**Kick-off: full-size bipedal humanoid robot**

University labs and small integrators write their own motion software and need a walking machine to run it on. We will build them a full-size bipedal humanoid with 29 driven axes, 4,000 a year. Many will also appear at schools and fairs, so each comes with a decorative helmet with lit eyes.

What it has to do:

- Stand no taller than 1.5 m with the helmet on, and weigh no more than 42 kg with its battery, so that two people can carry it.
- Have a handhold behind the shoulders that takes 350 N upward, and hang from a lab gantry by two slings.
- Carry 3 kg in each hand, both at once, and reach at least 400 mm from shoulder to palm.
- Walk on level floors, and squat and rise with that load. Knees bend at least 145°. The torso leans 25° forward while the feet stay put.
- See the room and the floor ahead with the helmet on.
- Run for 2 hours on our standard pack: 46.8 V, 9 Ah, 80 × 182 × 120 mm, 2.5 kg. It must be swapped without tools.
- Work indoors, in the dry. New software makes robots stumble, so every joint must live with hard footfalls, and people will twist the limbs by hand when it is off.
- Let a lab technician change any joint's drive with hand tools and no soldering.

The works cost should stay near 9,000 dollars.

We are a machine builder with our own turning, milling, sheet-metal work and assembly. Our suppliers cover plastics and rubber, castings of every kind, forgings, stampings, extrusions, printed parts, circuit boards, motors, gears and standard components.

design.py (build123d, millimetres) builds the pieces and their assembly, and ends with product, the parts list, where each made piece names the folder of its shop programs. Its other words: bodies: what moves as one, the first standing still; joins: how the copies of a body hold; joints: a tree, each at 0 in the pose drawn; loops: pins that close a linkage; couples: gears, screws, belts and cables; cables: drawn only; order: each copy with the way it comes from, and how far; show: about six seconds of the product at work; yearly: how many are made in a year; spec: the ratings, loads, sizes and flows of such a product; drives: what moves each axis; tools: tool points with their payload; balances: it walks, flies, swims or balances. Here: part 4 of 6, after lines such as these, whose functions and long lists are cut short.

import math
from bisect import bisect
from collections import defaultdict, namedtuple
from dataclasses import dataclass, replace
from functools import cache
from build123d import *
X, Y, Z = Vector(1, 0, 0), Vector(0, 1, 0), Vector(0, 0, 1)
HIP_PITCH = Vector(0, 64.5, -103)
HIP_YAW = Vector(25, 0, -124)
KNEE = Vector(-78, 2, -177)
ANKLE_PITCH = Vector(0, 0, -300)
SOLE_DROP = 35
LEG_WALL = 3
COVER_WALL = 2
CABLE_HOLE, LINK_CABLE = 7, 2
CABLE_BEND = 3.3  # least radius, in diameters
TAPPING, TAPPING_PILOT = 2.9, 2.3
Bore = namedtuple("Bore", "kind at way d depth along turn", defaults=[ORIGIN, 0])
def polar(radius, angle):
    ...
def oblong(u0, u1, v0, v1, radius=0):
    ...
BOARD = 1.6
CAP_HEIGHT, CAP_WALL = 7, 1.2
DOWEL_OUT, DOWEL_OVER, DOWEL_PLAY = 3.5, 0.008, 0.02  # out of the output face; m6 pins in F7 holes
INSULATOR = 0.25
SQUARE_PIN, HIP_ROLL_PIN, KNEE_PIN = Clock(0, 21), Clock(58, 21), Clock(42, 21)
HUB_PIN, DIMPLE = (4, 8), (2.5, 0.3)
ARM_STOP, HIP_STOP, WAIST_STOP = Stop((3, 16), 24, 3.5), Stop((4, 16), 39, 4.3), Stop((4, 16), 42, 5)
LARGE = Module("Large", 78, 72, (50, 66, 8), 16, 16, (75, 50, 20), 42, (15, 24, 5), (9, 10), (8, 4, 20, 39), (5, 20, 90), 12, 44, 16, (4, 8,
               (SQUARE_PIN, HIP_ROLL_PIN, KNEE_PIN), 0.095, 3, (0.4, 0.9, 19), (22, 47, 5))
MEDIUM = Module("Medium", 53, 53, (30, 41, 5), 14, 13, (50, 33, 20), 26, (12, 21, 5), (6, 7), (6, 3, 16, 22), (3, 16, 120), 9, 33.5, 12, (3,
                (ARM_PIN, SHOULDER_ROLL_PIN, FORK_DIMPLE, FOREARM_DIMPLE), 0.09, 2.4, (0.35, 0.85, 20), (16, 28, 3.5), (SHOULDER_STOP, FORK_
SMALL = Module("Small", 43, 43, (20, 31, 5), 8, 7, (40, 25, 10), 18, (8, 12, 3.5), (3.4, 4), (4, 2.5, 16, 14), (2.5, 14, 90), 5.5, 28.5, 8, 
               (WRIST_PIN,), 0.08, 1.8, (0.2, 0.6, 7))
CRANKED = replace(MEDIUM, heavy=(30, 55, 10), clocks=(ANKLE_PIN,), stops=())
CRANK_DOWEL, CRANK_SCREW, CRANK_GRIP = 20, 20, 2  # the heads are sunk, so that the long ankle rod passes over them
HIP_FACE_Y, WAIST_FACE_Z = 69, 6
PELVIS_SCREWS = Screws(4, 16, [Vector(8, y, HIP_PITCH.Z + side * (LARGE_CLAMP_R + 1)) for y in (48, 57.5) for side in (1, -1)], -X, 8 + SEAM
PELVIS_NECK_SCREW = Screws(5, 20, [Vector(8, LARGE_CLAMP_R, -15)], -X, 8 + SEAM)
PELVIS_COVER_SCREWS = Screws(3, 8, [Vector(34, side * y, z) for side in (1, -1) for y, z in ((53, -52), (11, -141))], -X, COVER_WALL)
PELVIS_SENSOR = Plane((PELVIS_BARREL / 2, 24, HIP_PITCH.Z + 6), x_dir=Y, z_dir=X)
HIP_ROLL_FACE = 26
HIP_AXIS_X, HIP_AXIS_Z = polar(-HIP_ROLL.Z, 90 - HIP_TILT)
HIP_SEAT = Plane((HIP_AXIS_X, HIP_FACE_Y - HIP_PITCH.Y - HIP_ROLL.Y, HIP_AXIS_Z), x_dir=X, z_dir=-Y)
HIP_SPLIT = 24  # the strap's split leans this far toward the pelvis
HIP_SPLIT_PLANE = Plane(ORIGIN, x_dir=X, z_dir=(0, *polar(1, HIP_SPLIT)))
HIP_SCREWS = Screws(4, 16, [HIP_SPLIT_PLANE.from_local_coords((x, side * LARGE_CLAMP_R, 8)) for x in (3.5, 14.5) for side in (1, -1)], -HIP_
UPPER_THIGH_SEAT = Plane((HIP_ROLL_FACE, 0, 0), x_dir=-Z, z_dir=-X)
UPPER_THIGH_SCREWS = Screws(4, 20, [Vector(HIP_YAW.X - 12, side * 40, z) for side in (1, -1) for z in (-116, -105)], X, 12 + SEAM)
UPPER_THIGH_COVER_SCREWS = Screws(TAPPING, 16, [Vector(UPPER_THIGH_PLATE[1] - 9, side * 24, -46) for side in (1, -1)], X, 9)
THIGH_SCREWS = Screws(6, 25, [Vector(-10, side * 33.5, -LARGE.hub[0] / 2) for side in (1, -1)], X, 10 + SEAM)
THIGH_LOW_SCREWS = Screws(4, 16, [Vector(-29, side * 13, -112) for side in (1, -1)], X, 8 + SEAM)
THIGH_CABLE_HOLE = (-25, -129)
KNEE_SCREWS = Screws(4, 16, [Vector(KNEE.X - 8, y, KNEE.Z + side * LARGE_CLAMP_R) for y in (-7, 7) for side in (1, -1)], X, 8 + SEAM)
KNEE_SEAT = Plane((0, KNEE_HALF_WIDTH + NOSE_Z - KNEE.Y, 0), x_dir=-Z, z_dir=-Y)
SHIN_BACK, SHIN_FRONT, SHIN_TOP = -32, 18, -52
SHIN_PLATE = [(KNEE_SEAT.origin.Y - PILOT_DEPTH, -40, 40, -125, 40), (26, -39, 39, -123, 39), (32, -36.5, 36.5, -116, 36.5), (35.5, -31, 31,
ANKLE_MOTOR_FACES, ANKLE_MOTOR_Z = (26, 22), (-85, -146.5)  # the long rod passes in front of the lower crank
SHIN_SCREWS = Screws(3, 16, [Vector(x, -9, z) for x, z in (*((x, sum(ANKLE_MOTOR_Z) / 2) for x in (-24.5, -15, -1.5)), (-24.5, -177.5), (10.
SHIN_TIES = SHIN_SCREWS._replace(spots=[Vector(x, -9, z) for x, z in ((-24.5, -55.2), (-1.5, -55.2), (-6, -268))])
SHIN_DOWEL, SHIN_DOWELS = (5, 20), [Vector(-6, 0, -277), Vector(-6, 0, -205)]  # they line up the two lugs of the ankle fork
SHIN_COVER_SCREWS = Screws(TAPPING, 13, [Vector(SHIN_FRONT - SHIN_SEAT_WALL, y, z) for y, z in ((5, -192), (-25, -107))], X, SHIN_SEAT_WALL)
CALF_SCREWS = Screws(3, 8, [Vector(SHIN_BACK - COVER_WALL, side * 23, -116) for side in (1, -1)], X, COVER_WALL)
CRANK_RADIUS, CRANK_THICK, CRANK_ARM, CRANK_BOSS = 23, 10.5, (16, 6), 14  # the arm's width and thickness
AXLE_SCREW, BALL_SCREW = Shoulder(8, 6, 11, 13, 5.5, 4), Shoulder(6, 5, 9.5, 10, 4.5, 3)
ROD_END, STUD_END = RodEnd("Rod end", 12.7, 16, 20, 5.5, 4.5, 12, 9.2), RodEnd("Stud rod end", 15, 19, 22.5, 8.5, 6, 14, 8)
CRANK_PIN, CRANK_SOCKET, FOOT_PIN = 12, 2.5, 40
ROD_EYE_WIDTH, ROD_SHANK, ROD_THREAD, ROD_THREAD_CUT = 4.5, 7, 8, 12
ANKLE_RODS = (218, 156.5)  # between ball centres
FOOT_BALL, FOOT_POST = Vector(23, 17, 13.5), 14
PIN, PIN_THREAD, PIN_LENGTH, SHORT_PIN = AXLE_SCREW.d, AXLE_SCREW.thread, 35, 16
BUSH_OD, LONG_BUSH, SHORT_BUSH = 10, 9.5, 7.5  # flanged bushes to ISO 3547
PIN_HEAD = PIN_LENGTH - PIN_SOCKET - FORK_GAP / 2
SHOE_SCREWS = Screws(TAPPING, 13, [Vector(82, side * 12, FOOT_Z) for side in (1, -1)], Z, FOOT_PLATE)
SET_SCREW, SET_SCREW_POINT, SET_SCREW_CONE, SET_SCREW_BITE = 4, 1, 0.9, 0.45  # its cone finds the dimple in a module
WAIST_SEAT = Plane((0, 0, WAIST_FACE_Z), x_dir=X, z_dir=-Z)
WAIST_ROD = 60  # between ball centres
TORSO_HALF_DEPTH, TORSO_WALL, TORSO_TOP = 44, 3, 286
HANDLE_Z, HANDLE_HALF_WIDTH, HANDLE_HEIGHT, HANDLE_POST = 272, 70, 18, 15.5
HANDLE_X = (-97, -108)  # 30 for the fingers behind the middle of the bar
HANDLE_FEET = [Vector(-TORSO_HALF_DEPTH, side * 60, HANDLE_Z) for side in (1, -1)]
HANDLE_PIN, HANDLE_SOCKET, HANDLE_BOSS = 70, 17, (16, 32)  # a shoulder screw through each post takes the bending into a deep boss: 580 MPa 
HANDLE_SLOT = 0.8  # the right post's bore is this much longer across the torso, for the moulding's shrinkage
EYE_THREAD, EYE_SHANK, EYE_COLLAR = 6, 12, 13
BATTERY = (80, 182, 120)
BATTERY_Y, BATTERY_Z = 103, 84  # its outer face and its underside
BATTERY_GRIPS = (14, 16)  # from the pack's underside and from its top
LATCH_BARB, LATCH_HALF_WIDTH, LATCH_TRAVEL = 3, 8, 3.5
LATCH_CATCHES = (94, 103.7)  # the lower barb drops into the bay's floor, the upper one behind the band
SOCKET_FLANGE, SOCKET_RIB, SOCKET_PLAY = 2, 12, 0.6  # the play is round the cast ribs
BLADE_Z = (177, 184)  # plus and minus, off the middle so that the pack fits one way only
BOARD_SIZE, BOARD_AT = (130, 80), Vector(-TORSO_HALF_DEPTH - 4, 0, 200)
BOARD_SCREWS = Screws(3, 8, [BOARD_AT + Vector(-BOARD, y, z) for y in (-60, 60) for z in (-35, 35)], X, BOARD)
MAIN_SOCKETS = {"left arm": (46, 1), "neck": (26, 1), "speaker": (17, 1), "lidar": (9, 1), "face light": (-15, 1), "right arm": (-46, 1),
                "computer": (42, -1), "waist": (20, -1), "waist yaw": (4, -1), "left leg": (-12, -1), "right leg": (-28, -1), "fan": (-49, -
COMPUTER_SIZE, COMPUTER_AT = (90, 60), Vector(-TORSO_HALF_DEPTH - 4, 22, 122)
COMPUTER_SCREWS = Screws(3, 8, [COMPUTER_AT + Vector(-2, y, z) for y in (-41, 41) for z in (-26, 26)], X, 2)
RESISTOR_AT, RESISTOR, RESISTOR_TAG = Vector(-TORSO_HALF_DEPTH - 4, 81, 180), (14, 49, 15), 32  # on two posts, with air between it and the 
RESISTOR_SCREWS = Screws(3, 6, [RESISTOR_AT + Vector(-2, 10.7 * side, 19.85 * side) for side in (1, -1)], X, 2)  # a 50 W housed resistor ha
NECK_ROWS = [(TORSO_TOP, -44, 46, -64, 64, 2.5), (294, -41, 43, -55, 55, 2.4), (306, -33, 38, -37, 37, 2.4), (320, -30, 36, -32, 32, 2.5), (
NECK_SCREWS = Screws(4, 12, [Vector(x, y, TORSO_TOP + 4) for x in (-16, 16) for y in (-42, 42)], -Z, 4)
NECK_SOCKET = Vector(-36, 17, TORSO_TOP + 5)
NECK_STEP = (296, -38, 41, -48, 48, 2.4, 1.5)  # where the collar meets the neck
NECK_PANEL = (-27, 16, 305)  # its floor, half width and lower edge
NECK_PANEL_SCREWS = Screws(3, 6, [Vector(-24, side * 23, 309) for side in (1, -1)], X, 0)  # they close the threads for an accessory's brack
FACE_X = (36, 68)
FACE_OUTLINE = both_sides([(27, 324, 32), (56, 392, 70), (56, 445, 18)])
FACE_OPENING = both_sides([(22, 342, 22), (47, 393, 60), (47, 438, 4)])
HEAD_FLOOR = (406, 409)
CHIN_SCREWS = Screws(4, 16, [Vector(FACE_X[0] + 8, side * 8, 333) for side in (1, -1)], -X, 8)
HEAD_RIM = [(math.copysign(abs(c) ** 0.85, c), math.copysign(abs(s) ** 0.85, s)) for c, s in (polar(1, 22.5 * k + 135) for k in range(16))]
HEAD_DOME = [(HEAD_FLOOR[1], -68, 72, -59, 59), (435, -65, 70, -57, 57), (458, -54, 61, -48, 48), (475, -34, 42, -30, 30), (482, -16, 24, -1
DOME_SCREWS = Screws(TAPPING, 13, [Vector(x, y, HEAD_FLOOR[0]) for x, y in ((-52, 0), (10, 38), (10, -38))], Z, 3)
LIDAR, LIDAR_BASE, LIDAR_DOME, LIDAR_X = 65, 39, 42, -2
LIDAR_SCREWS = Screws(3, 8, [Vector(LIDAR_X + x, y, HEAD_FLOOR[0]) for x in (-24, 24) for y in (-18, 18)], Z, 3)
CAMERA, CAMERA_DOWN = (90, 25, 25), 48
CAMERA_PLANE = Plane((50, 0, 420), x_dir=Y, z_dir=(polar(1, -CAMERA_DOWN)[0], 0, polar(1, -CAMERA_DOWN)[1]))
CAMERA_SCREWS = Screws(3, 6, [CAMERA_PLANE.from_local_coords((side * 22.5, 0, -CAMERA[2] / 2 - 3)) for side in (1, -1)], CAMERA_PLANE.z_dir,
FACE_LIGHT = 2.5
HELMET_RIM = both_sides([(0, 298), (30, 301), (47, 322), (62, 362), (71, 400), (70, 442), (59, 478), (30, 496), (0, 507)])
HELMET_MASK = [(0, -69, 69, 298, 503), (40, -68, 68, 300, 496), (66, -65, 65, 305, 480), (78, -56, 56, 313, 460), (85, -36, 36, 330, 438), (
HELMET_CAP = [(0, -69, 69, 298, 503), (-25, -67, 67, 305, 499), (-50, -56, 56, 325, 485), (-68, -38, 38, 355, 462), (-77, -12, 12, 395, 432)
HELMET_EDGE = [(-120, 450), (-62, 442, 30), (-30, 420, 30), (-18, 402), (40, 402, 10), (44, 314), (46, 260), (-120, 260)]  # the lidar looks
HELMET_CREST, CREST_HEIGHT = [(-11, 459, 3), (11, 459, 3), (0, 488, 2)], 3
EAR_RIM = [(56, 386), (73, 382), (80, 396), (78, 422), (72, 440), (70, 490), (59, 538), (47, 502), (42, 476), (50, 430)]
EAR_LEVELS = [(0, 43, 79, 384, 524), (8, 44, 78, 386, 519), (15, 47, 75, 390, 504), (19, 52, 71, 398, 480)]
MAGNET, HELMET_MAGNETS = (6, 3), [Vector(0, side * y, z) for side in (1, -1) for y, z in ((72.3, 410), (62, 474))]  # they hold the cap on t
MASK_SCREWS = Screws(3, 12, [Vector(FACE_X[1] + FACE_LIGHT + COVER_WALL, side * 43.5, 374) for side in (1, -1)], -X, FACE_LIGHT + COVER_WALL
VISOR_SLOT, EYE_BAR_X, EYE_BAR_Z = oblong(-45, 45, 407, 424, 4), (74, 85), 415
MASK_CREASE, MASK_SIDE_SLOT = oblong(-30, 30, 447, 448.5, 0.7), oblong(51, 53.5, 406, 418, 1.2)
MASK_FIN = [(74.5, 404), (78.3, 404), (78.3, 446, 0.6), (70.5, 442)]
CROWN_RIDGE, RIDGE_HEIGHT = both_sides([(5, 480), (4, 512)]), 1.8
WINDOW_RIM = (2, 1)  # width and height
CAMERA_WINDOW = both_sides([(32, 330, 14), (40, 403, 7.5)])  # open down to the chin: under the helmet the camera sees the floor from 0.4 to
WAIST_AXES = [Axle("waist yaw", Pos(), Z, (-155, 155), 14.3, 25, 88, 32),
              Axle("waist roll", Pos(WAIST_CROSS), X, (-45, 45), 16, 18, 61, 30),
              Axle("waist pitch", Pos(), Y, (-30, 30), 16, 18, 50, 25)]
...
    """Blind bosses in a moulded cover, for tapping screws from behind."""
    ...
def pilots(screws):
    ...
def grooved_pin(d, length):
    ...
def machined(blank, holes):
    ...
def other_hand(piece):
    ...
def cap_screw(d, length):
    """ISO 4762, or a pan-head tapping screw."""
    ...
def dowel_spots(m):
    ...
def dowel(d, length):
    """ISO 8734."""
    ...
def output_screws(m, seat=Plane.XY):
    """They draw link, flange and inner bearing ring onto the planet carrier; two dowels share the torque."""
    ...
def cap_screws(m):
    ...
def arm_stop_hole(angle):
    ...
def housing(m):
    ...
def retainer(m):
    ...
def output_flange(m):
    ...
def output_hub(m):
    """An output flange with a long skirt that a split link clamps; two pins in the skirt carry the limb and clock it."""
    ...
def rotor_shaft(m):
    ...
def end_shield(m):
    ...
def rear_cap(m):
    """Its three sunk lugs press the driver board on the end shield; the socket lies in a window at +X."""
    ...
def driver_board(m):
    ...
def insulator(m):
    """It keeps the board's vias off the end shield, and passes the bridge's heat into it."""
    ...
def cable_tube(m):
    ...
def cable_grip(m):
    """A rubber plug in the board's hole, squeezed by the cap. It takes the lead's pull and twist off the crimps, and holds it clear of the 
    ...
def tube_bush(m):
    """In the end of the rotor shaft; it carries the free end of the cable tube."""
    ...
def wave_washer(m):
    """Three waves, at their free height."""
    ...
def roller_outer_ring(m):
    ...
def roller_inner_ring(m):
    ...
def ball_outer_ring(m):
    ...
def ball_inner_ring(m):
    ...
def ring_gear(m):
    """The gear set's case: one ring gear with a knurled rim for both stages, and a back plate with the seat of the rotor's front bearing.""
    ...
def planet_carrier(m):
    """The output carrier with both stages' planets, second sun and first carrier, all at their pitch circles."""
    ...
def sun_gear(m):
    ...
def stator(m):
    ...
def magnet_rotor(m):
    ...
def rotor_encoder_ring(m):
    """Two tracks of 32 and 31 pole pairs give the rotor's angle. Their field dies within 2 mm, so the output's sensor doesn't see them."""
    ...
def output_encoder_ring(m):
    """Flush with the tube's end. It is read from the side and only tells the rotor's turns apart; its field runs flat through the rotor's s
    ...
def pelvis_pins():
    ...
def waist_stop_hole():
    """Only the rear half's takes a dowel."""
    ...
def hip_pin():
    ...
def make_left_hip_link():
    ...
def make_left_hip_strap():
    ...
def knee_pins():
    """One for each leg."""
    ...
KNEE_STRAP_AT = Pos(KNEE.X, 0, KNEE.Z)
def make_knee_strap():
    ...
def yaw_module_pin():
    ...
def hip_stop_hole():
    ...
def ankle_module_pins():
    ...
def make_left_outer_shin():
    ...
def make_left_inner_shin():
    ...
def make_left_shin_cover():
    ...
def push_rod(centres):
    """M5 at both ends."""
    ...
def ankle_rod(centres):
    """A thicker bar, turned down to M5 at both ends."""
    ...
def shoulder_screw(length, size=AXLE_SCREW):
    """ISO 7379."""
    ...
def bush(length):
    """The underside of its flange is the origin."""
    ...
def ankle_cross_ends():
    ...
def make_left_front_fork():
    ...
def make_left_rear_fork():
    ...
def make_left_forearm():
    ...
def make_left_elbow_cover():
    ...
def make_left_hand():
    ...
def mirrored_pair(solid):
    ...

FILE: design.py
def make_handle():
    """Its posts are sleeves on two shoulder screws, which they bear on next to the bar. The left one locates it, and the right one is slotted."""
    post, (left, right) = HANDLE_PIN - HANDLE_SOCKET, HANDLE_FEET
    bar = oblong(-HANDLE_HALF_WIDTH, HANDLE_HALF_WIDTH, HANDLE_Z - HANDLE_HEIGHT / 2, HANDLE_Z + HANDLE_HEIGHT / 2, 6)
    with BuildPart() as handle:
        add(drafted("x", *HANDLE_X, bar))
        cut(drafted("x", HANDLE_X[0], HANDLE_X[1] + 3, oblong(-51, 51, HANDLE_Z - 6, HANDLE_Z + 6, 2)))
        add([rod(p, -X, HANDLE_POST, post + 1, 0.55) for p in HANDLE_FEET])
        for way, d, depth in ((X, PIN + 0.05, post), (-X, AXLE_SCREW.head + 0.3, 20)):  # the bores, and the pockets for the heads
            seat, r, half = right.X - post, d / 2, (d + HANDLE_SLOT) / 2
            cut(rod(left - X * post, way, d, depth, 0.55), drafted("x", seat, seat + way.X * depth, oblong(right.Y - half, right.Y + half, HANDLE_Z - r, HANDLE_Z + r, r), -0.55))
    return handle.part


def make_lifting_eye():
    with BuildPart() as eye:
        add(turned([(0, -EYE_SHANK), (EYE_THREAD, -EYE_SHANK), (EYE_THREAD, 0), (EYE_COLLAR, 0), (EYE_COLLAR, 3), (9, 8), (0, 8)]))
        with Locations(Location((0, 0, 15), (90, 0, 0))):
            Torus(7.5, 2.5)
    return eye.part


def make_battery():
    """It slides in from the left. Each of its two grips hangs on a sprung tongue with a barb: thumb and fingers pinch them together, and the pack is free."""
    half, top, face = BATTERY[0] / 2, BATTERY_Z + BATTERY[2], BATTERY_Y + 6
    with BuildPart() as pack:
        add(slab("y", BATTERY_Y - BATTERY[1], BATTERY_Y, -half, half, BATTERY_Z, top, 3))
        add(prism("x", -half, half, [(BATTERY_Y, BATTERY_Z + 24), (BATTERY_Y + 4.5, top - 3), (BATTERY_Y, top - 3)]))
        for edge, inward, grip, catch in zip((BATTERY_Z, top), (1, -1), BATTERY_GRIPS, LATCH_CATCHES):
            tongue, near, far, end, stop = (edge + inward * z for z in (2, grip, grip + 20, grip + 22, grip + 22 + LATCH_TRAVEL))
            root, back, under = BATTERY_Y - 55, BATTERY_Y - 10, tongue + inward * LATCH_TRAVEL
            add(prism("x", -LATCH_HALF_WIDTH, LATCH_HALF_WIDTH, [(catch - 10, edge), (catch, edge), (catch, edge - inward * LATCH_BARB)]))
            cut(slab("y", back + 2, face, -24, 24, *sorted((near, far)), 5))
            cut(prism("x", -26, 26, [(root, tongue), (back, tongue), (back, end), (face, end), (face, stop), (back - 4, stop), (back - 4, under), (root, under)]))
            cut(*(prism("x", side * 26, side * 26.5, [(root, edge), (face, edge), (face, stop), (back - 4, stop), (back - 4, under), (root, under)]) for side in (1, -1)))
        cut(disc("y", BATTERY_Y, BATTERY_Y + 6, 13, 0, BATTERY_Z + 52), *(disc("y", BATTERY_Y, BATTERY_Y + 6, 3, x, BATTERY_Z + 68) for x in (-12, -4, 4, 12)))  # button, lamps
        cut(*(Pos(0, 0, z) * make_battery_blade() for z in BLADE_Z))
    return pack.part


def make_battery_socket():
    """Its flange is bonded to the back frame's end rib; the front frame's rib enters the other groove with play all round."""
    end, floor, c = BATTERY_Y - BATTERY[1], SOCKET_RIB - SOCKET_PLAY, SOCKET_PLAY
    near, far = end - SOCKET_FLANGE, end - SOCKET_FLANGE - TORSO_WALL - 2 * SOCKET_PLAY
    groove = [(floor, far), (18 - c, far), (18, far - c), (18, near + c), (18 - c, near), (floor, near)]
    with BuildPart() as socket:
        add(slab("y", end - 14, end, -18, 18, 150, 190, 2))
        cut(*(prism("z", 140, 200, [(side * x, y) for x, y in groove]) for side in (1, -1)))
        cut(*(Pos(0, 0, z) * make_battery_blade() for z in BLADE_Z))
    return socket.part


def make_battery_blade():
    end = BATTERY_Y - BATTERY[1]
    return prism("z", -0.75, 0.75, [(-18, end - 13), (6, end - 13), (6, end + 9, 2), (-6, end + 9, 2), (-6, end - 7), (-18, end - 7)])


def make_main_board():
    with BuildPart() as board:
        with BuildSketch():
            Rectangle(*BOARD_SIZE)
            with Locations(*((p.Y - BOARD_AT.Y, p.Z - BOARD_AT.Z) for p in BOARD_SCREWS.spots)):
                Circle(1.6, mode=Mode.SUBTRACT)
        extrude(amount=BOARD)
    return board.part


def make_computer():
    with BuildPart() as computer:
        with BuildSketch():
            RectangleRounded(*COMPUTER_SIZE, 3)
            with Locations(*((p.Y - COMPUTER_AT.Y, p.Z - COMPUTER_AT.Z) for p in COMPUTER_SCREWS.spots)):
                Circle(1.6, mode=Mode.SUBTRACT)
        extrude(amount=2)
        add(slab("z", 2, 8, -35, 35, -24, 24))
        add([slab("z", 8, 17, -35, 35, y - 0.8, y + 0.8) for y in range(-21, 22, 6)])  # heat sink
    return computer.part


def make_fan():
    """It draws air from the open waist in at its top, and blows it along -X through the computer's fins and on to the neck."""
    with BuildPart() as fan:
        with BuildSketch():
            RectangleRounded(40, 40, 2.5)
            with GridLocations(35, 35, 2, 2):
                Circle(1.2, mode=Mode.SUBTRACT)
        extrude(amount=10)
        cut(disc("z", 1, 9, 37), disc("z", 9, 10, 27), slab("z", 1, 9, -20, 0, -14, 14))
        with BuildSketch(Plane.XY.offset(1)):
            Circle(9)
            with PolarLocations(12, 11):
                Rectangle(8, 1, rotation=20)
        extrude(amount=7)
    return fan.part


def make_brake_resistor():
    """Wire-wound, in a finned aluminium case with a thermostat on its side."""
    width, length, height = RESISTOR
    with BuildPart() as resistor:
        with BuildSketch():
            RectangleRounded(2 * width, length, 2)
            with Locations(*((RESISTOR_AT.Y - p.Y, p.Z - RESISTOR_AT.Z) for p in RESISTOR_SCREWS.spots)):
                Circle(1.6, mode=Mode.SUBTRACT)
        extrude(amount=2)
        add([slab("y", -length / 2, length / 2, 0.5 - width / 2, width / 2 - 0.5, 0, height, 2), disc("y", -RESISTOR_TAG, RESISTOR_TAG, 2, 0, height / 2)])
        add(slab("y", -8, 8, width / 2 - 1, width / 2 + 3.5, 2, 10, 1))
        cut(*(slab("y", -length, length, x - 0.5, x + 0.5, height - 1.5, height) for x in (-3, 0, 3)))
    return resistor.part


def make_speaker():
    return turned([(0, 0), (30, 0), (30, 8), (48, 14), (50, 14), (50, 16), (45, 16), (16, 11), (0, 12)])


def make_inertial_sensor():
    return slab("z", 0, 6, -9, 9, -9, 9, 2)


def make_microphone_array():
    return slab("z", 0, 4, -4, 4, -18, 18, 2)


def make_neck_plug():
    """XT30 pair, mated."""
    return slab("z", 0, 20, -2.6, 2.6, -5.1, 5.1, 1.5)


@cache
def neck_casting():
    top, (x, y, z), (floor, half, edge) = NECK_ROWS[-1][0], NECK_SOCKET, NECK_PANEL
    room = limb("z", NECK_ROWS, LEG_WALL).cut(disc("z", top - LEG_WALL, top + 5, 120), slab("z", top - 14, top, FACE_X[0] - 14, 50, -14, 14), *pillars(NECK_SCREWS),
                                              slab("z", z - 3, top, -60, x + 5, y - 8, y + 8), slab("z", edge - LEG_WALL, top, -60, floor + LEG_WALL, -50, 50),
                                              *mirrored_pair(slab("z", edge - LEG_WALL, top, -60, floor + 9, half + 3, 50)))
    with BuildPart() as neck:
        add(limb("z", NECK_ROWS))
        cut(disc("z", NECK_STEP[0], edge, 150).cut(Solid.extrude(Face(section("z", *NECK_STEP)), Z * 20)), slab("z", edge, top, -60, floor, -half, half))
        add(slab("z", 300, top, 28, FACE_X[0], -14, 14), clean=False)  # pad for the chin
        cut(*room.solids(), *head_pockets(NECK_SCREWS), disc("z", top - 10, top + 1, 20, -8), Pos(NECK_SOCKET) * slab("z", 0, 60, -2.65, 2.65, -5.15, 5.15, 1.5))
    return neck.part


def neck_holes():
    return clearance_holes(NECK_SCREWS) + tapped_holes(CHIN_SCREWS) + [Bore("drill", NECK_SOCKET, -Z, 4.5, 4)] + counterbores(NECK_PANEL_SCREWS, 8) + tapped_holes(NECK_PANEL_SCREWS)


def make_neck():
    return machined(neck_casting(), neck_holes())


@cache
def face_frame_casting():
    """The open rim of the face, the floor of the head behind it, and the bar that carries the camera."""
    back = CAMERA_PLANE * slab("z", -CAMERA[2] / 2, -40, -50, 50, -40, 40)
    with BuildPart() as frame:
        add(prism("x", *FACE_X, FACE_OUTLINE))
        cut(prism("x", *FACE_X, FACE_OPENING).cut(back & slab("z", 425, 450, 0, 80, -60, 60)))
        add(prism("z", *HEAD_FLOOR, [(-66, -55, 54), (FACE_X[0], -55), (FACE_X[0], -47), (31, -47), (31, 47), (FACE_X[0], 47), (FACE_X[0], 55), (-66, 55, 54)]))
        add(mirrored_pair(prism("y", 49, 52, [(FACE_X[0], HEAD_FLOOR[0] - 14), (FACE_X[0], HEAD_FLOOR[0]), (-15, HEAD_FLOOR[0])])))  # gussets
        cut(*head_pockets(CHIN_SCREWS))
    return frame.part


def face_frame_holes():
    floor = [Bore("pocket", Vector(LIDAR_X, 0, HEAD_FLOOR[0]), Z, LIDAR_DOME + 2, 3.5), Bore("drill", Vector(-42, 20, HEAD_FLOOR[0]), Z, 12, 3.2)]
    floor = from_behind(floor + clearance_holes(DOME_SCREWS, LIDAR_SCREWS), HEAD_FLOOR[1] - HEAD_FLOOR[0])
    return floor + clearance_holes(CHIN_SCREWS, CAMERA_SCREWS) + tapped_holes(MASK_SCREWS) + counterbores(CAMERA_SCREWS, 14)


def make_face_frame():
    return machined(face_frame_casting(), face_frame_holes())


def head_dome_relief():
    return prism("y", -90, 90, [(FACE_X[0] - 2.5, 380), (FACE_X[0] - 0.3, 445.3), (110, 445.3), (110, 380)])


def make_head_dome():
    with BuildPart() as dome:
        add(cushion("z", HEAD_RIM, HEAD_DOME))
        cut(cushion("z", HEAD_RIM, HEAD_DOME, COVER_WALL).cut(*posts(DOME_SCREWS, 80)))
        cut(head_dome_relief(), *pilots(DOME_SCREWS))
    return dome.part


def make_face_light():
    """A light guide round the face, closed above the camera's line of sight."""
    back, front = FACE_X[1], FACE_X[1] + FACE_LIGHT
    with BuildPart() as light:
        add(prism("x", back, front, FACE_OUTLINE))
        cut(prism("x", back, front, FACE_OPENING) & slab("z", 300, HEAD_FLOOR[1], 0, 90, -60, 60), *(rod(p, -X, 3.4, 10) for p in MASK_SCREWS.spots))
    return light.part


def make_face_lamp():
    """It lies on the chin and shines into the edge of the light guide"""
    return slab("z", 0, 3, FACE_X[1] - 6, FACE_X[1] + FACE_LIGHT, -7, 7, 1)


def make_lidar():
    """It hangs upside down, its dome through the floor of the head."""
    with BuildPart() as lidar:
        add(slab("z", 0, LIDAR_BASE, -LIDAR / 2, LIDAR / 2, -LIDAR / 2, LIDAR / 2, 12))
        Sphere(LIDAR_DOME / 2)
        cut(*(rod((p.X - LIDAR_X, p.Y, 0), Z, 3, 7) for p in LIDAR_SCREWS.spots))
    return lidar.part


def make_depth_camera():
    with BuildPart() as camera:
        with BuildSketch(Plane.XY.offset(-CAMERA[2] / 2)):
            SlotOverall(*CAMERA[:2])
        extrude(amount=CAMERA[2])
        cut(*(disc("z", CAMERA[2] / 2 - 0.6, CAMERA[2], 9, x) for x in (-32, -17, 11, 32)), *(rod((x, 0, -CAMERA[2] / 2), Z, 3, 4) for x in (-22.5, 22.5)))
    return camera.part


def helmet_half(levels, side, bosses=(), crests=()):
    """A shell with a hollow pointed ear on each side."""
    ear = [(side * x, *sides) for x, *sides in EAR_LEVELS]
    room = cushion("x", HELMET_RIM, levels, COVER_WALL)
    seats = [rod(p - X * side, X * side, MAGNET[0] + 3, 30, 1).cut(rod(p - X * side, X * side, MAGNET[0] - 0.6, 30, -1)) for p in HELMET_MAGNETS]
    with BuildPart() as half:
        add(cushion("x", HELMET_RIM, levels))
        add([*mirrored_pair(cushion("x", EAR_RIM, ear, count=8)), *crests], clean=False)
        cut(room.cut(*bosses) if bosses else room)
        cut(*(lump for hollow in mirrored_pair(cushion("x", EAR_RIM, ear, COVER_WALL + 0.8, 8)) for lump in hollow.cut(*seats).solids()))
        cut(*(rod(p, X * side, MAGNET[0] + 0.25, MAGNET[1], -1) for p in HELMET_MAGNETS))
        cut(prism("y", -120, 120, HELMET_EDGE))
    return half.part


def mask_windows():
    """Visor slot, the window for camera and lidar, brow and side slots."""
    brows = [[(s * y, z, 0.8) for y, z in ((33, 434), (46, 442), (45, 445), (32, 437))][::s] for s in (1, -1)]
    return [drafted("x", 68, 120, corners, -1) for corners in (VISOR_SLOT, CAMERA_WINDOW, *brows)] + mirrored_pair(drafted("x", 68, 120, MASK_SIDE_SLOT, -1))


def make_helmet_mask():
    outside = cushion("x", HELMET_RIM, HELMET_MASK)
    ridge = drafted("x", 2, 80, CROWN_RIDGE, 1) & Pos(0, 0, RIDGE_HEIGHT) * outside
    rim = drafted("x", 70, 95, inset(CAMERA_WINDOW, -WINDOW_RIM[0] - 0.5), 1) & Pos(WINDOW_RIM[1], 0, 0) * outside
    with BuildPart() as mask:
        add(helmet_half(HELMET_MASK, 1, well_walls(MASK_SCREWS._replace(grip=COVER_WALL)), [ridge, rim, *mirrored_pair(drafted("x", 0, COVER_WALL, MASK_FIN))]), clean=False)
        cut(*mask_windows(), *wells(MASK_SCREWS), sunk(drafted("x", 70, 95, MASK_CREASE, -1), outside, -X))
    return mask.part


def make_helmet_cap():
    crest = drafted("x", -10, -90, HELMET_CREST, 1) & Pos(-CREST_HEIGHT, 0, 0) * cushion("x", HELMET_RIM, HELMET_CAP)
    return helmet_half(HELMET_CAP, -1, crests=[crest])


def make_magnet():
    return disc("z", 0, MAGNET[1], MAGNET[0])


def make_eye_bar():
    """It fills the upper half of the visor slot, above the camera's lenses."""
    with BuildPart() as bar:
        add(drafted("x", 68, 90, VISOR_SLOT, -1))
        keep(slab("x", *EYE_BAR_X, -50, 50, EYE_BAR_Z, 440))
    return bar.part


# ---------------------------------------------------------------- sizes and hands of the shared shapes

def make_shim_4():
    return shim(4)


def make_ankle_housing():
    return housing(CRANKED)


def make_crank_flange():
    return output_flange(CRANKED)


def make_crank_retainer():
    return retainer(CRANKED)


def make_crank_roller_inner_ring():
    return roller_inner_ring(CRANKED)


def make_crank_roller_outer_ring():
    return roller_outer_ring(CRANKED)


def make_crank_shoulder_screw():
    return shoulder_screw(CRANK_PIN, BALL_SCREW)


def make_foot_shoulder_screw():
    return shoulder_screw(FOOT_PIN, BALL_SCREW)


def make_handle_shoulder_screw():
    return shoulder_screw(HANDLE_PIN)


def make_shim_3():
    return shim(3)


def make_long_bush():
    return bush(LONG_BUSH)


def make_long_ankle_rod():
    return ankle_rod(ANKLE_RODS[0])


def make_short_ankle_rod():
    return ankle_rod(ANKLE_RODS[1])


def make_right_hip_link():
    return other_hand(make_left_hip_link())


def make_right_hip_strap():
    return other_hand(make_left_hip_strap())


def make_right_knee_strap():
    return other_hand(make_knee_strap())


def make_right_outer_shin():
    return other_hand(make_left_outer_shin())


def make_right_inner_shin():
    return other_hand(make_left_inner_shin())


def make_right_shin_cover():
    return other_hand(make_left_shin_cover())


def make_short_bush():
    return bush(SHORT_BUSH)


def make_waist_rod():
    return push_rod(WAIST_ROD)


def make_right_front_fork():
    return other_hand(make_left_front_fork())


def make_right_rear_fork():
    return other_hand(make_left_rear_fork())


def make_right_forearm():
    return other_hand(make_left_forearm())


def make_right_elbow_cover():
    return other_hand(make_left_elbow_cover())


def make_right_hand():
    return other_hand(make_left_hand())


def make_large_housing():
    return housing(LARGE)


def make_large_ring_gear():
    return ring_gear(LARGE)


def make_large_sun():
    return sun_gear(LARGE)


def make_large_carrier():
    return planet_carrier(LARGE)


def make_large_roller_inner_ring():
    return roller_inner_ring(LARGE)


def make_large_roller_outer_ring():
    return roller_outer_ring(LARGE)


def make_large_retainer():
    return retainer(LARGE)


def make_large_flange():
    return output_flange(LARGE)


def make_large_ball_inner_ring():
    return ball_inner_ring(LARGE)


def make_large_ball_outer_ring():
    return ball_outer_ring(LARGE)


def make_large_rotor_shaft():
    return rotor_shaft(LARGE)


def make_large_stator():
    return stator(LARGE)


def make_large_magnet_rotor():
    return magnet_rotor(LARGE)


def make_large_end_shield():
    return end_shield(LARGE)


def make_large_cable_tube():
    return cable_tube(LARGE)


def make_large_rotor_encoder_ring():
    return rotor_encoder_ring(LARGE)


def make_large_output_encoder_ring():
    return output_encoder_ring(LARGE)


def make_large_driver_board():
    return driver_board(LARGE)


def make_large_cable_grip():
    return cable_grip(LARGE)


def make_large_tube_bush():
    return tube_bush(LARGE)


def make_large_wave_washer():
    return wave_washer(LARGE)


def make_large_insulator():
    return insulator(LARGE)


def make_large_rear_cap():
    return rear_cap(LARGE)


def make_waist_rear_cap():
    """A large cap with a way out for both legs' leads."""
    return machined(rear_cap(LARGE), [Bore("drill", Z * LARGE.length, -Z, LARGE.tube[1], CAP_WALL)])


def make_large_slow_ring_gear():
    return ring_gear(LARGE)


def make_large_slow_sun():
    return sun_gear(LARGE)


def make_large_slow_carrier():
    return planet_carrier(LARGE)


def make_large_hub():
    return output_hub(LARGE)


def make_medium_ring_gear():
    return ring_gear(MEDIUM)


def make_medium_sun():
    return sun_gear(MEDIUM)


def make_medium_carrier():
    return planet_carrier(MEDIUM)


def make_medium_roller_inner_ring():
    return roller_inner_ring(MEDIUM)


def make_medium_roller_outer_ring():
    return roller_outer_ring(MEDIUM)


def make_medium_retainer():
    return retainer(MEDIUM)


def make_medium_ball_inner_ring():
    return ball_inner_ring(MEDIUM)


def make_medium_ball_outer_ring():
    return ball_outer_ring(MEDIUM)


def make_medium_rotor_shaft():
    return rotor_shaft(MEDIUM)


def make_medium_stator():
    return stator(MEDIUM)


def make_medium_magnet_rotor():
    return magnet_rotor(MEDIUM)


def make_medium_end_shield():
    return end_shield(MEDIUM)


def make_medium_cable_tube():
    return cable_tube(MEDIUM)


def make_medium_rotor_encoder_ring():
    return rotor_encoder_ring(MEDIUM)


def make_medium_output_encoder_ring():
    return output_encoder_ring(MEDIUM)


def make_medium_driver_board():
    return driver_board(MEDIUM)


def make_medium_cable_grip():
    return cable_grip(MEDIUM)


def make_medium_tube_bush():
    return tube_bush(MEDIUM)


def make_medium_wave_washer():
    return wave_washer(MEDIUM)


def make_medium_insulator():
    return insulator(MEDIUM)


def make_medium_rear_cap():
    return rear_cap(MEDIUM)


def make_medium_housing():
    return housing(MEDIUM)


def make_medium_flange():
    return output_flange(MEDIUM)


def make_medium_hub():
    return output_hub(MEDIUM)


def make_small_housing():
    return housing(SMALL)


def make_small_ring_gear():
    return ring_gear(SMALL)


def make_small_sun():
    return sun_gear(SMALL)


def make_small_carrier():
    return planet_carrier(SMALL)


def make_small_roller_inner_ring():
    return roller_inner_ring(SMALL)


def make_small_roller_outer_ring():
    return roller_outer_ring(SMALL)


def make_small_retainer():
    return retainer(SMALL)


def make_small_flange():
    return output_flange(SMALL)


def make_small_ball_inner_ring():
    return ball_inner_ring(SMALL)


def make_small_ball_outer_ring():
    return ball_outer_ring(SMALL)


def make_small_rotor_shaft():
    return rotor_shaft(SMALL)


def make_small_stator():
    return stator(SMALL)


def make_small_magnet_rotor():
    return magnet_rotor(SMALL)


def make_small_end_shield():
    return end_shield(SMALL)


def make_small_cable_tube():
    return cable_tube(SMALL)


def make_small_rotor_encoder_ring():
    return rotor_encoder_ring(SMALL)


def make_small_output_encoder_ring():
    return output_encoder_ring(SMALL)


def make_small_driver_board():
    return driver_board(SMALL)


def make_small_cable_grip():
    return cable_grip(SMALL)


def make_small_tube_bush():
    return tube_bush(SMALL)


def make_small_wave_washer():
    return wave_washer(SMALL)


def make_small_insulator():
    return insulator(SMALL)


def make_small_rear_cap():
    return rear_cap(SMALL)


def make_grooved_pin_4x8():
    return grooved_pin(4, 8)


def make_grooved_pin_3x4():
    return grooved_pin(3, 4)


def make_dowel_5x20():
    return dowel(5, 20)


def make_dowel_4x16():
    return dowel(*HIP_STOP.dowel)


def make_dowel_3x20():
    return dowel(3, 20)


def make_dowel_3x16():
    return dowel(3, 16)


def make_dowel_2_5x14():
    return dowel(2.5, 14)


def make_long_shoulder_screw():
    return shoulder_screw(PIN_LENGTH)


def make_screw_m2_5x10():
    return cap_screw(2.5, 10)


def make_screw_m2_5x16():
    return cap_screw(2.5, 16)


def make_screw_m2x16():
    return cap_screw(2, 16)


def make_screw_m2x6():
    return cap_screw(2, 6)


def make_screw_m3x10():
    return cap_screw(3, 10)


def make_screw_m3x12():
    return cap_screw(3, 12)


def make_screw_m3x14():
    return cap_screw(3, 14)


def make_screw_m3x16():
    return cap_screw(3, 16)


def make_screw_m3x20():
    return cap_screw(3, 20)


def make_screw_m3x6():
    return cap_screw(3, 6)


def make_screw_m3x8():
    return cap_screw(3, 8)


def make_screw_m4x12():
    return cap_screw(4, 12)


def make_screw_m4x16():
    return cap_screw(4, 16)


def make_screw_m4x20():
    return cap_screw(4, 20)


def make_screw_m5x20():
    return cap_screw(5, 20)

def make_screw_m6x25():
    return cap_screw(6, 25)


def make_short_shoulder_screw():
    return shoulder_screw(SHORT_PIN)


def make_tapping_screw_2_9x13():
    return cap_screw(2.9, 13)


def make_tapping_screw_2_9x16():
    return cap_screw(2.9, 16)


# ---------------------------------------------------------------- axes and pose

FRAMES = {}  # each body's frame in the product; a link is named after the joint that moves it
PLACES, BODIES = defaultdict(list), defaultdict(list)
JOINTS, JOINS, LOOPS, COUPLES, DRIVES, CABLES, ORDER = [], [], [], [], [], [], []


def flipped(v, side):
    x, y, z = v
    return Vector(x, side * y, z)


def handed(at, side):
    """A place on the left side, or its mirror image on the right."""
    plane = at if isinstance(at, Plane) else Plane(at)
    return Plane(flipped(plane.origin, side), x_dir=flipped(plane.x_dir, side), z_dir=flipped(plane.z_dir, side)).location


def point(frame, p):
    return (frame * Pos(Vector(p))).position


def direction(frame, way):
    return (point(frame, way) - frame.position).normalized()


def listed(v):
    return [round(c, 5) for c in v]


def root(function, low, high):
    for _ in range(40):
        middle = (low + high) / 2
        low, high = (middle, high) if function(middle) * function(low) > 0 else (low, middle)
    return low


def chain(axes, start, hand=""):
    """The frames of a row of links."""
    side, frames = SIDES.get(hand, 1), {}
    for axle in axes:
        name = f"{hand} {axle.name}".strip()
        start = frames[name] = start * handed(axle.at, side) * Location((0, 0, 0), tuple(flipped(axle.way, side) * side), POSE.get(name, 0))
    return frames


def level_foot(hand, knee):
    """Sets a knee, turns the ankle until the sole is level, and gives the sole's height under the pelvis."""
    POSE[f"{hand} knee"] = knee
    up = direction(chain(LEG_AXES, Pos(), hand)[f"{hand} knee"].inverse(), Z)
    POSE[f"{hand} ankle pitch"], POSE[f"{hand} ankle roll"] = math.degrees(math.atan2(up.X, up.Z)), -SIDES[hand] * math.degrees(math.asin(up.Y))
    return chain(LEG_AXES, Pos(), hand)[f"{hand} ankle roll"].position.Z - SOLE_DROP


def hinge(name, on, frame, way, **words):
    JOINTS.append({"name": name, "type": "hinge", "on": on, "moves": name, "at": listed(frame.position), "axis": listed(direction(frame, way)), **words})


def stand():
    sole = level_foot("left", POSE["left knee"])
    level_foot("right", root(lambda knee: level_foot("right", knee) - sole, 25, 70))
    FRAMES["pelvis"], BODIES["pelvis"] = Pos(0, 0, -sole) * Rot(0, 0, 90), []
    for axes, on, hand in [(WAIST_AXES, "pelvis", ""), *((LEG_AXES, "pelvis", h) for h in SIDES), *((ARM_AXES, "waist pitch", h) for h in SIDES)]:
        side = SIDES.get(hand, 1)
        for axle, (name, frame) in zip(axes, chain(axes, FRAMES[on], hand).items()):
            hinge(name, on, frame, flipped(axle.way, side) * side, range=[round(end - POSE.get(name, 0), 2) for end in axle.limits])
            FRAMES[name], on = frame, name


# ---------------------------------------------------------------- places, fastenings and order of assembly

class Link:
    """Puts copies on one body, in the order of assembly. Places and ways are given for the left side."""

    def __init__(self, body, side=1, steps=ORDER, at=Pos()):
        self.body, self.side, self.steps, self.frame = body, side, steps, FRAMES[body] * handed(at, side)

    def at(self, place):
        return self.frame * handed(place, self.side)

    def copy(self, piece, at=Pos()):
        piece = piece.replace("Left", "Right") if self.side < 0 else piece
        PLACES[piece].append(self.at(at))
        BODIES[self.body].append(f"{piece}-{len(PLACES[piece])}")
        return BODIES[self.body][-1]

    def put(self, copies, way, travel=70):
        self.steps.append({"put": copies, "from": listed(direction(self.frame, flipped(way, self.side))), "travel": travel})

    def lead(self, copies, *moves):
        """Several straight moves, from the place outward."""
        self.steps.append({"put": copies, "path": [listed(direction(self.frame, flipped(move, self.side)) * move.length) for move in moves]})

    def fit(self, piece, way, at=Pos(), travel=70, **joins):
        name = self.copy(piece, at)
        self.put([name], way, travel)
        JOINS.extend([name, other, kind] for kind, others in joins.items() for other in ([others] if isinstance(others, str) else others))
        return name

    def screw(self, screws, at=Pos()):
        piece = f"Tapping screw {screws.d}x{screws.length}" if screws.d == TAPPING else f"Screw M{screws.d}x{screws.length}"
        self.put([self.copy(piece, at * Plane(p, z_dir=-screws.way).location) for p in screws.spots], direction(at, -screws.way), screws.length + 30)

    def shims(self, screws, spots, half, way):
        """Stuck on the half that is there first, from the side where the other one comes."""
        for p in spots:
            self.fit(f"Shim {screws.d}", way, Plane(p + screws.way * screws.grip, z_dir=-screws.way), 30, glue=half)

    def pin(self, m, hole, link):
        """Driven to the floor of its hole in a seat."""
        self.fit("Grooved pin {}x{}".format(*m.pin), -hole.way, Plane(hole.at + hole.way * hole.depth, z_dir=-hole.way), 15, press=link)

    def stop(self, stop, hole, piece):
        """Pressed to the floor of its hole."""
        self.fit("Dowel {}x{}".format(*stop.dowel), -hole.way, Plane(hole.at + hole.way * hole.depth, z_dir=-hole.way), 20, press=piece)

    def set_screw(self, centre, outward):
        self.fit("Set screw", outward, Plane(centre + outward * (MEDIUM.od / 2 - SET_SCREW_BITE), z_dir=outward), 15)

    def via(self, *stations):
        """Cable stations: a point and a direction, one after the other."""
        return [[self.body, listed(point(self.frame, flipped(p, self.side))), listed(direction(self.frame, flipped(way, self.side)))] for p, way in zip(stations[::2], stations[1::2])]


def group(name):
    ORDER.append({"group": name, "steps": []})
    return ORDER[-1]["steps"]


def cable(d, *runs, finish="black rubber"):
    """A bus is two thin-walled FEP wires and a twisted pair."""
    CABLES.append({"d": d, "finish": finish, "through": [station for run in runs for station in run]})


def wire_pair(d, apart, *runs):
    """Plus and minus, side by side."""
    for side, colour in zip((0.5, -0.5), POLES):
        cable(d, [[body, listed(Vector(p) + direction(FRAMES[body], apart) * (side * (d + 0.1))), way] for run in runs for body, p, way in run], finish=f"{colour} rubber")


def backward(run):
    return [[body, p, [-c for c in way]] for body, p, way in reversed(run)]


class Actuator:
    """One joint module, built aside: its case on one link, its output on another, its rotor on a hinge of its own.
    The rotor is built first, so that its bearings are pressed on with the shaft's drum on the anvil; their outer rings then slide into their seats."""

    def __init__(self, m, joint, axle, holder, mount, driven, seat, hub=False, case=None, rear=None, lead=True):
        self.m, self.name = m.plain, f"{joint} module"
        size, rotor, nose = m.name, f"{joint} rotor", Pos(0, 0, -m.longer)
        rotor_steps, steps = group(rotor), group(self.name)
        front, rear, dowel_length = "Crank" if m.heavy else size, rear or size, CRANK_DOWEL if m.heavy else m.dowels[1]
        gears = f"{size} {'slow ' if m is LARGE and axle.ratio > 20 else ''}"
        self.fixed, self.output = (Link(link.body, 1, steps, FRAMES[link.body].inverse() * link.at(at) * nose.inverse()) for link, at in ((holder, mount), (driven, seat)))
        m, fixed, output, FRAMES[rotor] = self.m, self.fixed, self.output, self.fixed.frame
        turning, aside = Link(rotor, 1, steps), Link(rotor, 1, rotor_steps)

        races = [aside.copy(f"{size} ball inner ring", Pos(0, 0, z)) for z in (m.front_ball_z, m.rear_ball_z)]
        shaft = aside.fit(f"{size} rotor shaft", Z, press=races)
        for race, z, way in zip(races, (m.front_ball_z, m.rear_ball_z), (-Z, Z)):
            aside.put([fixed.copy(f"{size} ball outer ring", Pos(0, 0, z)), race], way)
        aside.fit(f"{size} tube bush", Z, press=shaft)
        magnets = aside.fit(f"{size} magnet rotor", Z, glue=shaft)

        self.case = fixed.fit(case or f"{size} housing", Z, nose)
        fixed.fit(f"{gears}ring gear", -Z, press=self.case)
        sun = turning.fit(f"{gears}sun", -Z, glue=shaft)
        carrier = output.fit(f"{gears}carrier", -Z)
        inner = output.copy(f"{front} roller inner ring", nose)
        fixed.put([fixed.copy(f"{front} roller outer ring", nose), inner], -Z)
        fixed.fit(f"{front} retainer", -Z, nose)
        self.flange = output.fit(f"{front} {'hub' if hub else 'flange'}", -Z, nose, press=inner)
        for p in dowel_spots(m):
            output.fit(f"Dowel {m.dowels[0]}x{dowel_length}", -Z, Plane(p + Z * (m.dowels[1] - DOWEL_OUT), z_dir=-Z), 30, press=carrier)
        if hub:
            output.screw(output_screws(m))
            for way in (X, -X):
                output.fit("Grooved pin {}x{}".format(*HUB_PIN), way, Plane(way * (m.hub[1] / 2) - Z * (m.hub[0] / 2), z_dir=way), 15, press=self.flange)
        turning.put([f"@{rotor}"], Z)
        self.motor = [fixed.fit(f"{size} stator", Z, glue=self.case), magnets]  # the housing's bore guides it over the magnets
        fixed.fit(f"{size} wave washer", Z, Pos(0, 0, m.rear_ball_z + m.ball[2]))
        fixed.fit(f"{size} end shield", Z, press=self.case)
        tube = output.fit(f"{size} cable tube", Z, glue=carrier)
        turning.fit(f"{size} rotor encoder ring", Z, glue=shaft)
        output.fit(f"{size} output encoder ring", Z, glue=tube)
        fixed.fit(f"{size} insulator", Z, Pos(0, 0, m.board_z - INSULATOR))
        board = fixed.fit(f"{size} driver board", Z, Pos(0, 0, m.board_z), solder=self.motor[0])
        if lead:
            fixed.fit(f"{rear} cable grip", Z, press=board)
        fixed.fit(f"{rear} rear cap", Z)
        fixed.screw(cap_screws(m))

        joint_axis = Vector(next(j["axis"] for j in JOINTS if j["name"] == joint))
        sense = math.copysign(1, joint_axis.dot(direction(fixed.frame, Z))) * (1 if driven.body == joint else -1)
        hinge(rotor, holder.body, fixed.frame, Z * sense)
        COUPLES.append({"follows": rotor, "drive": joint, "ratio": axle.ratio, "between": [sun, carrier], "unit": True})

    def drives(self, joint, axle, **words):
        DRIVES.append({"joint": joint, "by": self.motor, "rated": axle.rated, "peak": axle.peak, "speed": round(math.degrees(axle.speed), -1), "brake": False, **words})
        return self

    def stop(self, angle):
        self.fixed.stop(ARM_STOP, arm_stop_hole(angle), self.case)

    def into(self, link, way, travel=90):
        link.put([f"@{self.name}"], way, travel)

    def socket(self, way=-X, across=0):
        """Where a cable ends on the driver board, in the window of the cap."""
        m = self.m
        return self.fixed.via((m.od / 2 - 5, across, m.board_z + BOARD + m.cable / 2 + 0.3), way)

    def onward(self, across):
        """From the second socket over the board and out of the window, to a module on the same link."""
        m = self.m
        z = m.length - CAP_WALL - LINK_CABLE / 2 - 0.1
        return self.fixed.via((-CABLE_BEND * m.cable, 0, z), X, (m.od / 2 - 5, across, z), X)

    def through(self, off=0):
        """The module's own lead, from the second socket through the grip and down the tube. It is threaded, given its keyed plug and tested with the module
        on the bench; on the robot it only plugs into the next module's window. Its wires lie loose in the tube, so a joint's whole turn strains them by 0.2%."""
        m = self.m
        return self.fixed.via((-m.bend, 0, m.lead_z), X, (0, 0, m.lead_z - m.bend), -Z) + self.output.via((off, 0, m.carrier_z), -Z)


def module_at(face, inward, window):
    return Plane(face, x_dir=window, z_dir=inward)


def axis_module(m, hand, axle, holder, mount, driven, seat, **words):
    joint = f"{hand} {axle.name}".strip()
    return Actuator(m, joint, axle, holder, mount, driven, seat, **words).drives(joint, axle)


class CrankDrive:
    """A medium module that moves a cross joint through a crank and a ball-ended rod."""

    def __init__(self, name, axle, holder, mount, arm, anchor, eye, length, case):
        self.name, self.anchor, self.eye, self.length = name, anchor, eye, length
        crank, zero = f"{name} crank", holder.at(Plane(mount.origin, x_dir=arm, z_dir=mount.z_dir))
        self.pin = Plane((CRANK_RADIUS, 0, -CRANK_THICK - ROD_END.neck), x_dir=X, z_dir=-Z).location
        angle = root(lambda a: ((zero * Rot(0, 0, a) * self.pin).position - anchor.at(eye).position).length - length, -70, 70)
        FRAMES[crank] = zero * Rot(0, 0, angle)
        hinge(crank, holder.body, zero, Z)
        self.crank = Link(crank)
        self.module = Actuator(CRANKED, crank, axle, holder, mount, self.crank, Pos(), case=case, lead=False)

    def fit_crank(self, steps=ORDER):
        crank = Link(self.crank.body, steps=steps)
        crank.fit("Crank", -Z, travel=40)
        crank.screw(output_screws(CRANKED))

    def fit_rod(self, piece, way, far=ROD_END):
        name, ends = f"{self.name} rod", ((self.crank, self.pin), (self.anchor, self.eye))
        top, bottom = (link.at(at) for link, at in ends)
        along = (bottom.position - top.position).normalized()
        FRAMES[name] = Pos()
        link = Link(name, steps=group(name))
        bar = link.fit(piece, along, Plane(top.position + along * (ROD_END.length - ROD_THREAD), z_dir=-along))
        for (carrier, at), toward, kind in zip(ends, (along, -along), (ROD_END, far)):
            bore = direction(carrier.at(at), Z)
            link.fit("Lock nut", -toward, Plane(carrier.at(at).position + toward * kind.length, z_dir=toward), 20)
            end = link.copy(kind.name, Plane(carrier.at(at).position, x_dir=toward, z_dir=bore - toward * bore.dot(toward)))
            link.put([end, carrier.copy(f"{kind.name} ball", at)], -toward, 20)
        self.anchor.put([f"@{name}"], way, 40)
        self.crank.fit("Crank shoulder screw", -Z, self.pin * Pos(0, 0, ROD_END.short), 40)
        JOINTS.append({"name": name, "type": "ball", "on": self.crank.body, "moves": name, "at": listed(top.position), "axis": listed(along)})
        LOOPS.append({"between": [name, self.anchor.body], "type": "ball", "at": listed(bottom.position), "axis": listed(along)})


def build_pelvis():
    """Gives the waist module and both hip pitch modules."""
    pelvis, turn = Link("pelvis"), Rot(0, 0, 180)
    waist = axis_module(LARGE, "", WAIST_AXES[0], pelvis, WAIST_SEAT, Link("waist yaw"), WAIST_SEAT, rear="Waist")
    hips = {hand: axis_module(LARGE, hand, LEG_AXES[0], Link("pelvis", side), module_at((0, HIP_FACE_Y, HIP_PITCH.Z), -Y, X),
                              Link(f"{hand} hip pitch", side, at=LEG_AXES[1].at), HIP_SEAT) for hand, side in SIDES.items()}
    modules = [waist, *hips.values()]
    front = pelvis.fit("Pelvis half", X, clamp=[m.case for m in modules])
    for hole in pelvis_pins():
        pelvis.pin(LARGE, hole, front)
    for module in modules:
        module.into(pelvis, -X)
    back = pelvis.fit("Pelvis half", -X, turn, clamp=[m.case for m in modules])
    for at in (Pos(), turn):
        pelvis.screw(PELVIS_SCREWS, at)
        pelvis.screw(PELVIS_NECK_SCREW, at)
    Link("pelvis", at=turn).stop(WAIST_STOP, waist_stop_hole(), back)
    pelvis.fit("Inertial sensor", -X, turn * PELVIS_SENSOR.location, glue=back)
    for at, way in ((Pos(), X), (turn, -X)):
        pelvis.fit("Pelvis cover", way, at)
        pelvis.screw(PELVIS_COVER_SCREWS, at)
    cable(1.5, waist.socket(Z), pelvis.via((27, 1.5, -64.5), (-1, 0.3, 0), (8, 7, -62.6), -X, (-8, 7, -62.6), -X, (-38, 0, -72), -X, (-48.5, 2, -86), -Z, (-48.5, -15, -97), -Y))
    return waist, hips


def build_leg(hand, side, pitch):
    upper, thigh, shin, cross, foot = (Link(f"{hand} {axle.name}", side) for axle in LEG_AXES[1:])
    hip = Link(f"{hand} hip pitch", side, at=LEG_AXES[1].at)
    window = 180 + HIP_SPLIT - HIP_ROLL_PIN.angle
    roll = axis_module(LARGE, hand, LEG_AXES[1], hip, module_at(X * HIP_ROLL_FACE, -X, (0, *polar(1, window))), upper, UPPER_THIGH_SEAT)
    hood = hip.fit("Left hip link", Y, clamp=roll.case)
    hip.screw(output_screws(LARGE, HIP_SEAT))
    hip.pin(LARGE, hip_pin(), hood)
    roll.into(hip, HIP_SPLIT_PLANE.z_dir)
    hip.fit("Left hip strap", HIP_SPLIT_PLANE.z_dir, clamp=roll.case)
    hip.screw(HIP_SCREWS)
    cable(LARGE.cable, pitch.through(), hip.via((-6, -44.5, HIP_AXIS_Z), -X, (-26, -44.5, HIP_AXIS_Z), -X, (-37.4, -35, 23.6), (0, *polar(-1, window))), roll.socket())

    yaw = axis_module(LARGE, hand, LEG_AXES[2], upper, module_at(HIP_YAW, Z, X), thigh, Pos(), hub=True)
    shield = upper.fit("Upper thigh", X, clamp=yaw.case)
    upper.screw(output_screws(LARGE, UPPER_THIGH_SEAT))
    upper.pin(LARGE, yaw_module_pin(), shield)
    yaw.into(upper, -X)
    clamp = upper.fit("Upper thigh clamp", -X, clamp=yaw.case)
    upper.screw(UPPER_THIGH_SCREWS)
    upper.stop(HIP_STOP, hip_stop_hole(), clamp)
    upper.fit("Upper thigh cover", X)
    upper.screw(UPPER_THIGH_COVER_SCREWS)
    cable(LARGE.cable, roll.through(), upper.via((39, 0, 0), X, (53, 0, -14), -Z), yaw.socket(-Z))

    knee = axis_module(LARGE, hand, LEG_AXES[3], thigh, module_at(KNEE + KNEE_SEAT.origin, -Y, spot("y", 0, *polar(1, KNEE_PIN.angle))), shin, KNEE_SEAT)
    front = thigh.fit("Thigh front", X, travel=130, clamp=[yaw.flange, knee.case])
    thigh.shims(THIGH_LOW_SCREWS, THIGH_LOW_SCREWS.spots, front, -X)
    thigh.fit("Thigh back", -X, travel=90, clamp=yaw.flange)
    thigh.screw(THIGH_SCREWS)
    thigh.screw(THIGH_LOW_SCREWS)
    thigh.pin(LARGE, knee_pins()[0], front)
    knee.into(thigh, -X)
    thigh.fit("Knee strap" if side > 0 else "Right knee strap", -X, KNEE_STRAP_AT, clamp=knee.case)
    thigh.screw(KNEE_SCREWS)
    x, z = THIGH_CABLE_HOLE
    cable(LARGE.cable, yaw.through(), thigh.via((0, 0, -20), -Z, (x + 2, -21, z + 11), (-0.2, 0, -1), (x, -33, z), -Y), knee.socket())

    drives = [CrankDrive(f"{hand} {level} ankle", LEG_AXES[4], shin, module_at((face, 0, z), -X, (0, 0, -out)), Y * out, foot,
                         Plane(flipped(FOOT_BALL, out), x_dir=X, z_dir=Y * out).location, length, "Ankle housing")
              for level, face, z, out, length in zip(("upper", "lower"), ANKLE_MOTOR_FACES, ANKLE_MOTOR_Z, (1, -1), ANKLE_RODS)]
    cases = [d.module.case for d in drives]
    for drive, axle, other in zip(drives, LEG_AXES[4:], LEG_AXES[:3:-1]):  # both motors move both axes; each is listed with one
        drive.module.drives(f"{hand} {axle.name}", axle, **{"with": f"{hand} {other.name}"})
    outer = shin.fit("Left outer shin", Y, clamp=cases)
    shin.screw(output_screws(LARGE, KNEE_SEAT))
    shin.fit("Knee cap", Y, Plane(Y * SHIN_PLATE[-1][0], x_dir=X, z_dir=Y), glue=outer)  # on tape that peels off
    for drive, hole in zip(drives, ankle_module_pins()):
        shin.pin(MEDIUM, hole, outer)
        drive.module.into(shin, -Y, 40)
    for p in SHIN_DOWELS:
        shin.fit("Dowel {}x{}".format(*SHIN_DOWEL), -Y, Plane(p + Y * (SHIN_DOWEL[1] / 2), z_dir=-Y), 30, press=outer)
    shin.shims(SHIN_TIES, SHIN_TIES.spots, outer, -Y)
    shin.fit("Left inner shin", -Y, travel=40, clamp=cases)
    shin.screw(SHIN_TIES)
    shin.screw(SHIN_SCREWS)
    for drive in drives:
        drive.fit_crank()

    steps = group(f"{hand} foot")
    aside, cross.steps = Link(foot.body, side, steps), steps
    plate = aside.fit("Foot", Z)
    block = cross.copy("Ankle cross")
    bushed = []
    ORDER.insert(-1, {"group": f"{hand} ankle cross", "steps": bushed})
    bushes = Link(cross.body, side, bushed)
    bushes.put([block], Z)
    for face, way in ankle_cross_ends():
        bushes.fit("Long bush", way, Plane(face, z_dir=way), press=block)
    aside.put([f"@{hand} ankle cross"], Z)
    aside.fit("Long shoulder screw", -X, Plane(X * -PIN_HEAD, z_dir=-X))
    aside.fit("Shoe", Z)
    aside.screw(SHOE_SCREWS)
    aside.fit("Sole", -Z, glue=plate)
    shin.put([f"@{hand} foot"], -Z)
    shin.fit("Long shoulder screw", Y, Plane(ANKLE_PITCH + Y * PIN_HEAD, z_dir=Y))
    for drive, piece, out in zip(drives, ("Long ankle rod", "Short ankle rod"), (1, -1)):
        drive.fit_rod(piece, Vector(0.3, out, 0.1))
    for piece, out in (("Foot shoulder screw", 1), ("Stop nut", -1)):
        foot.fit(piece, Y * out, Plane(flipped(FOOT_BALL + Y * ROD_END.short, out), x_dir=X, z_dir=Y * out), 60)
    shin.fit("Left shin cover", X)
    shin.screw(SHIN_COVER_SCREWS)
    way = SHIN_COVER_SCREWS.spots[1]
    shin.fit("Shin grommet", -X, Plane((SHIN_BACK, -way.Y, way.Z), z_dir=-X), press=outer)
    shin.fit("Calf cover", -X)
    shin.screw(CALF_SCREWS)
    first, second = (d.module for d in drives)
    cable(MEDIUM.cable, knee.through(), shin.via((-8, 15.5, -8), (-1, 0, -1), (-20, 15.5, -20), (-1, 0, -1), (-22.5, 17, -33), (0.2, 0, -1), (-18, 20, -56), (0.1, 0.2, -1), (-15, 28.6, -85), -Z,
                                                  (-27, 25, way.Z), -X, (-32, 25, way.Z), -X, (-41, 18, -111), (0, -0.85, -0.5), (-41, 10, -113.5), -Y, (-40, 2.5, -110), (0, -0.6, 0.8)))
    cable(LINK_CABLE, first.onward(3 * side), second.socket(-X, -3 * side))


def outlet(use):
    """Where a cable leaves the main board."""
    y, edge = MAIN_SOCKETS[use]
    return Link("waist pitch").via(BOARD_AT + Vector(-BOARD - 2, y, edge * (BOARD_SIZE[1] / 2 - 4)), Z * edge)
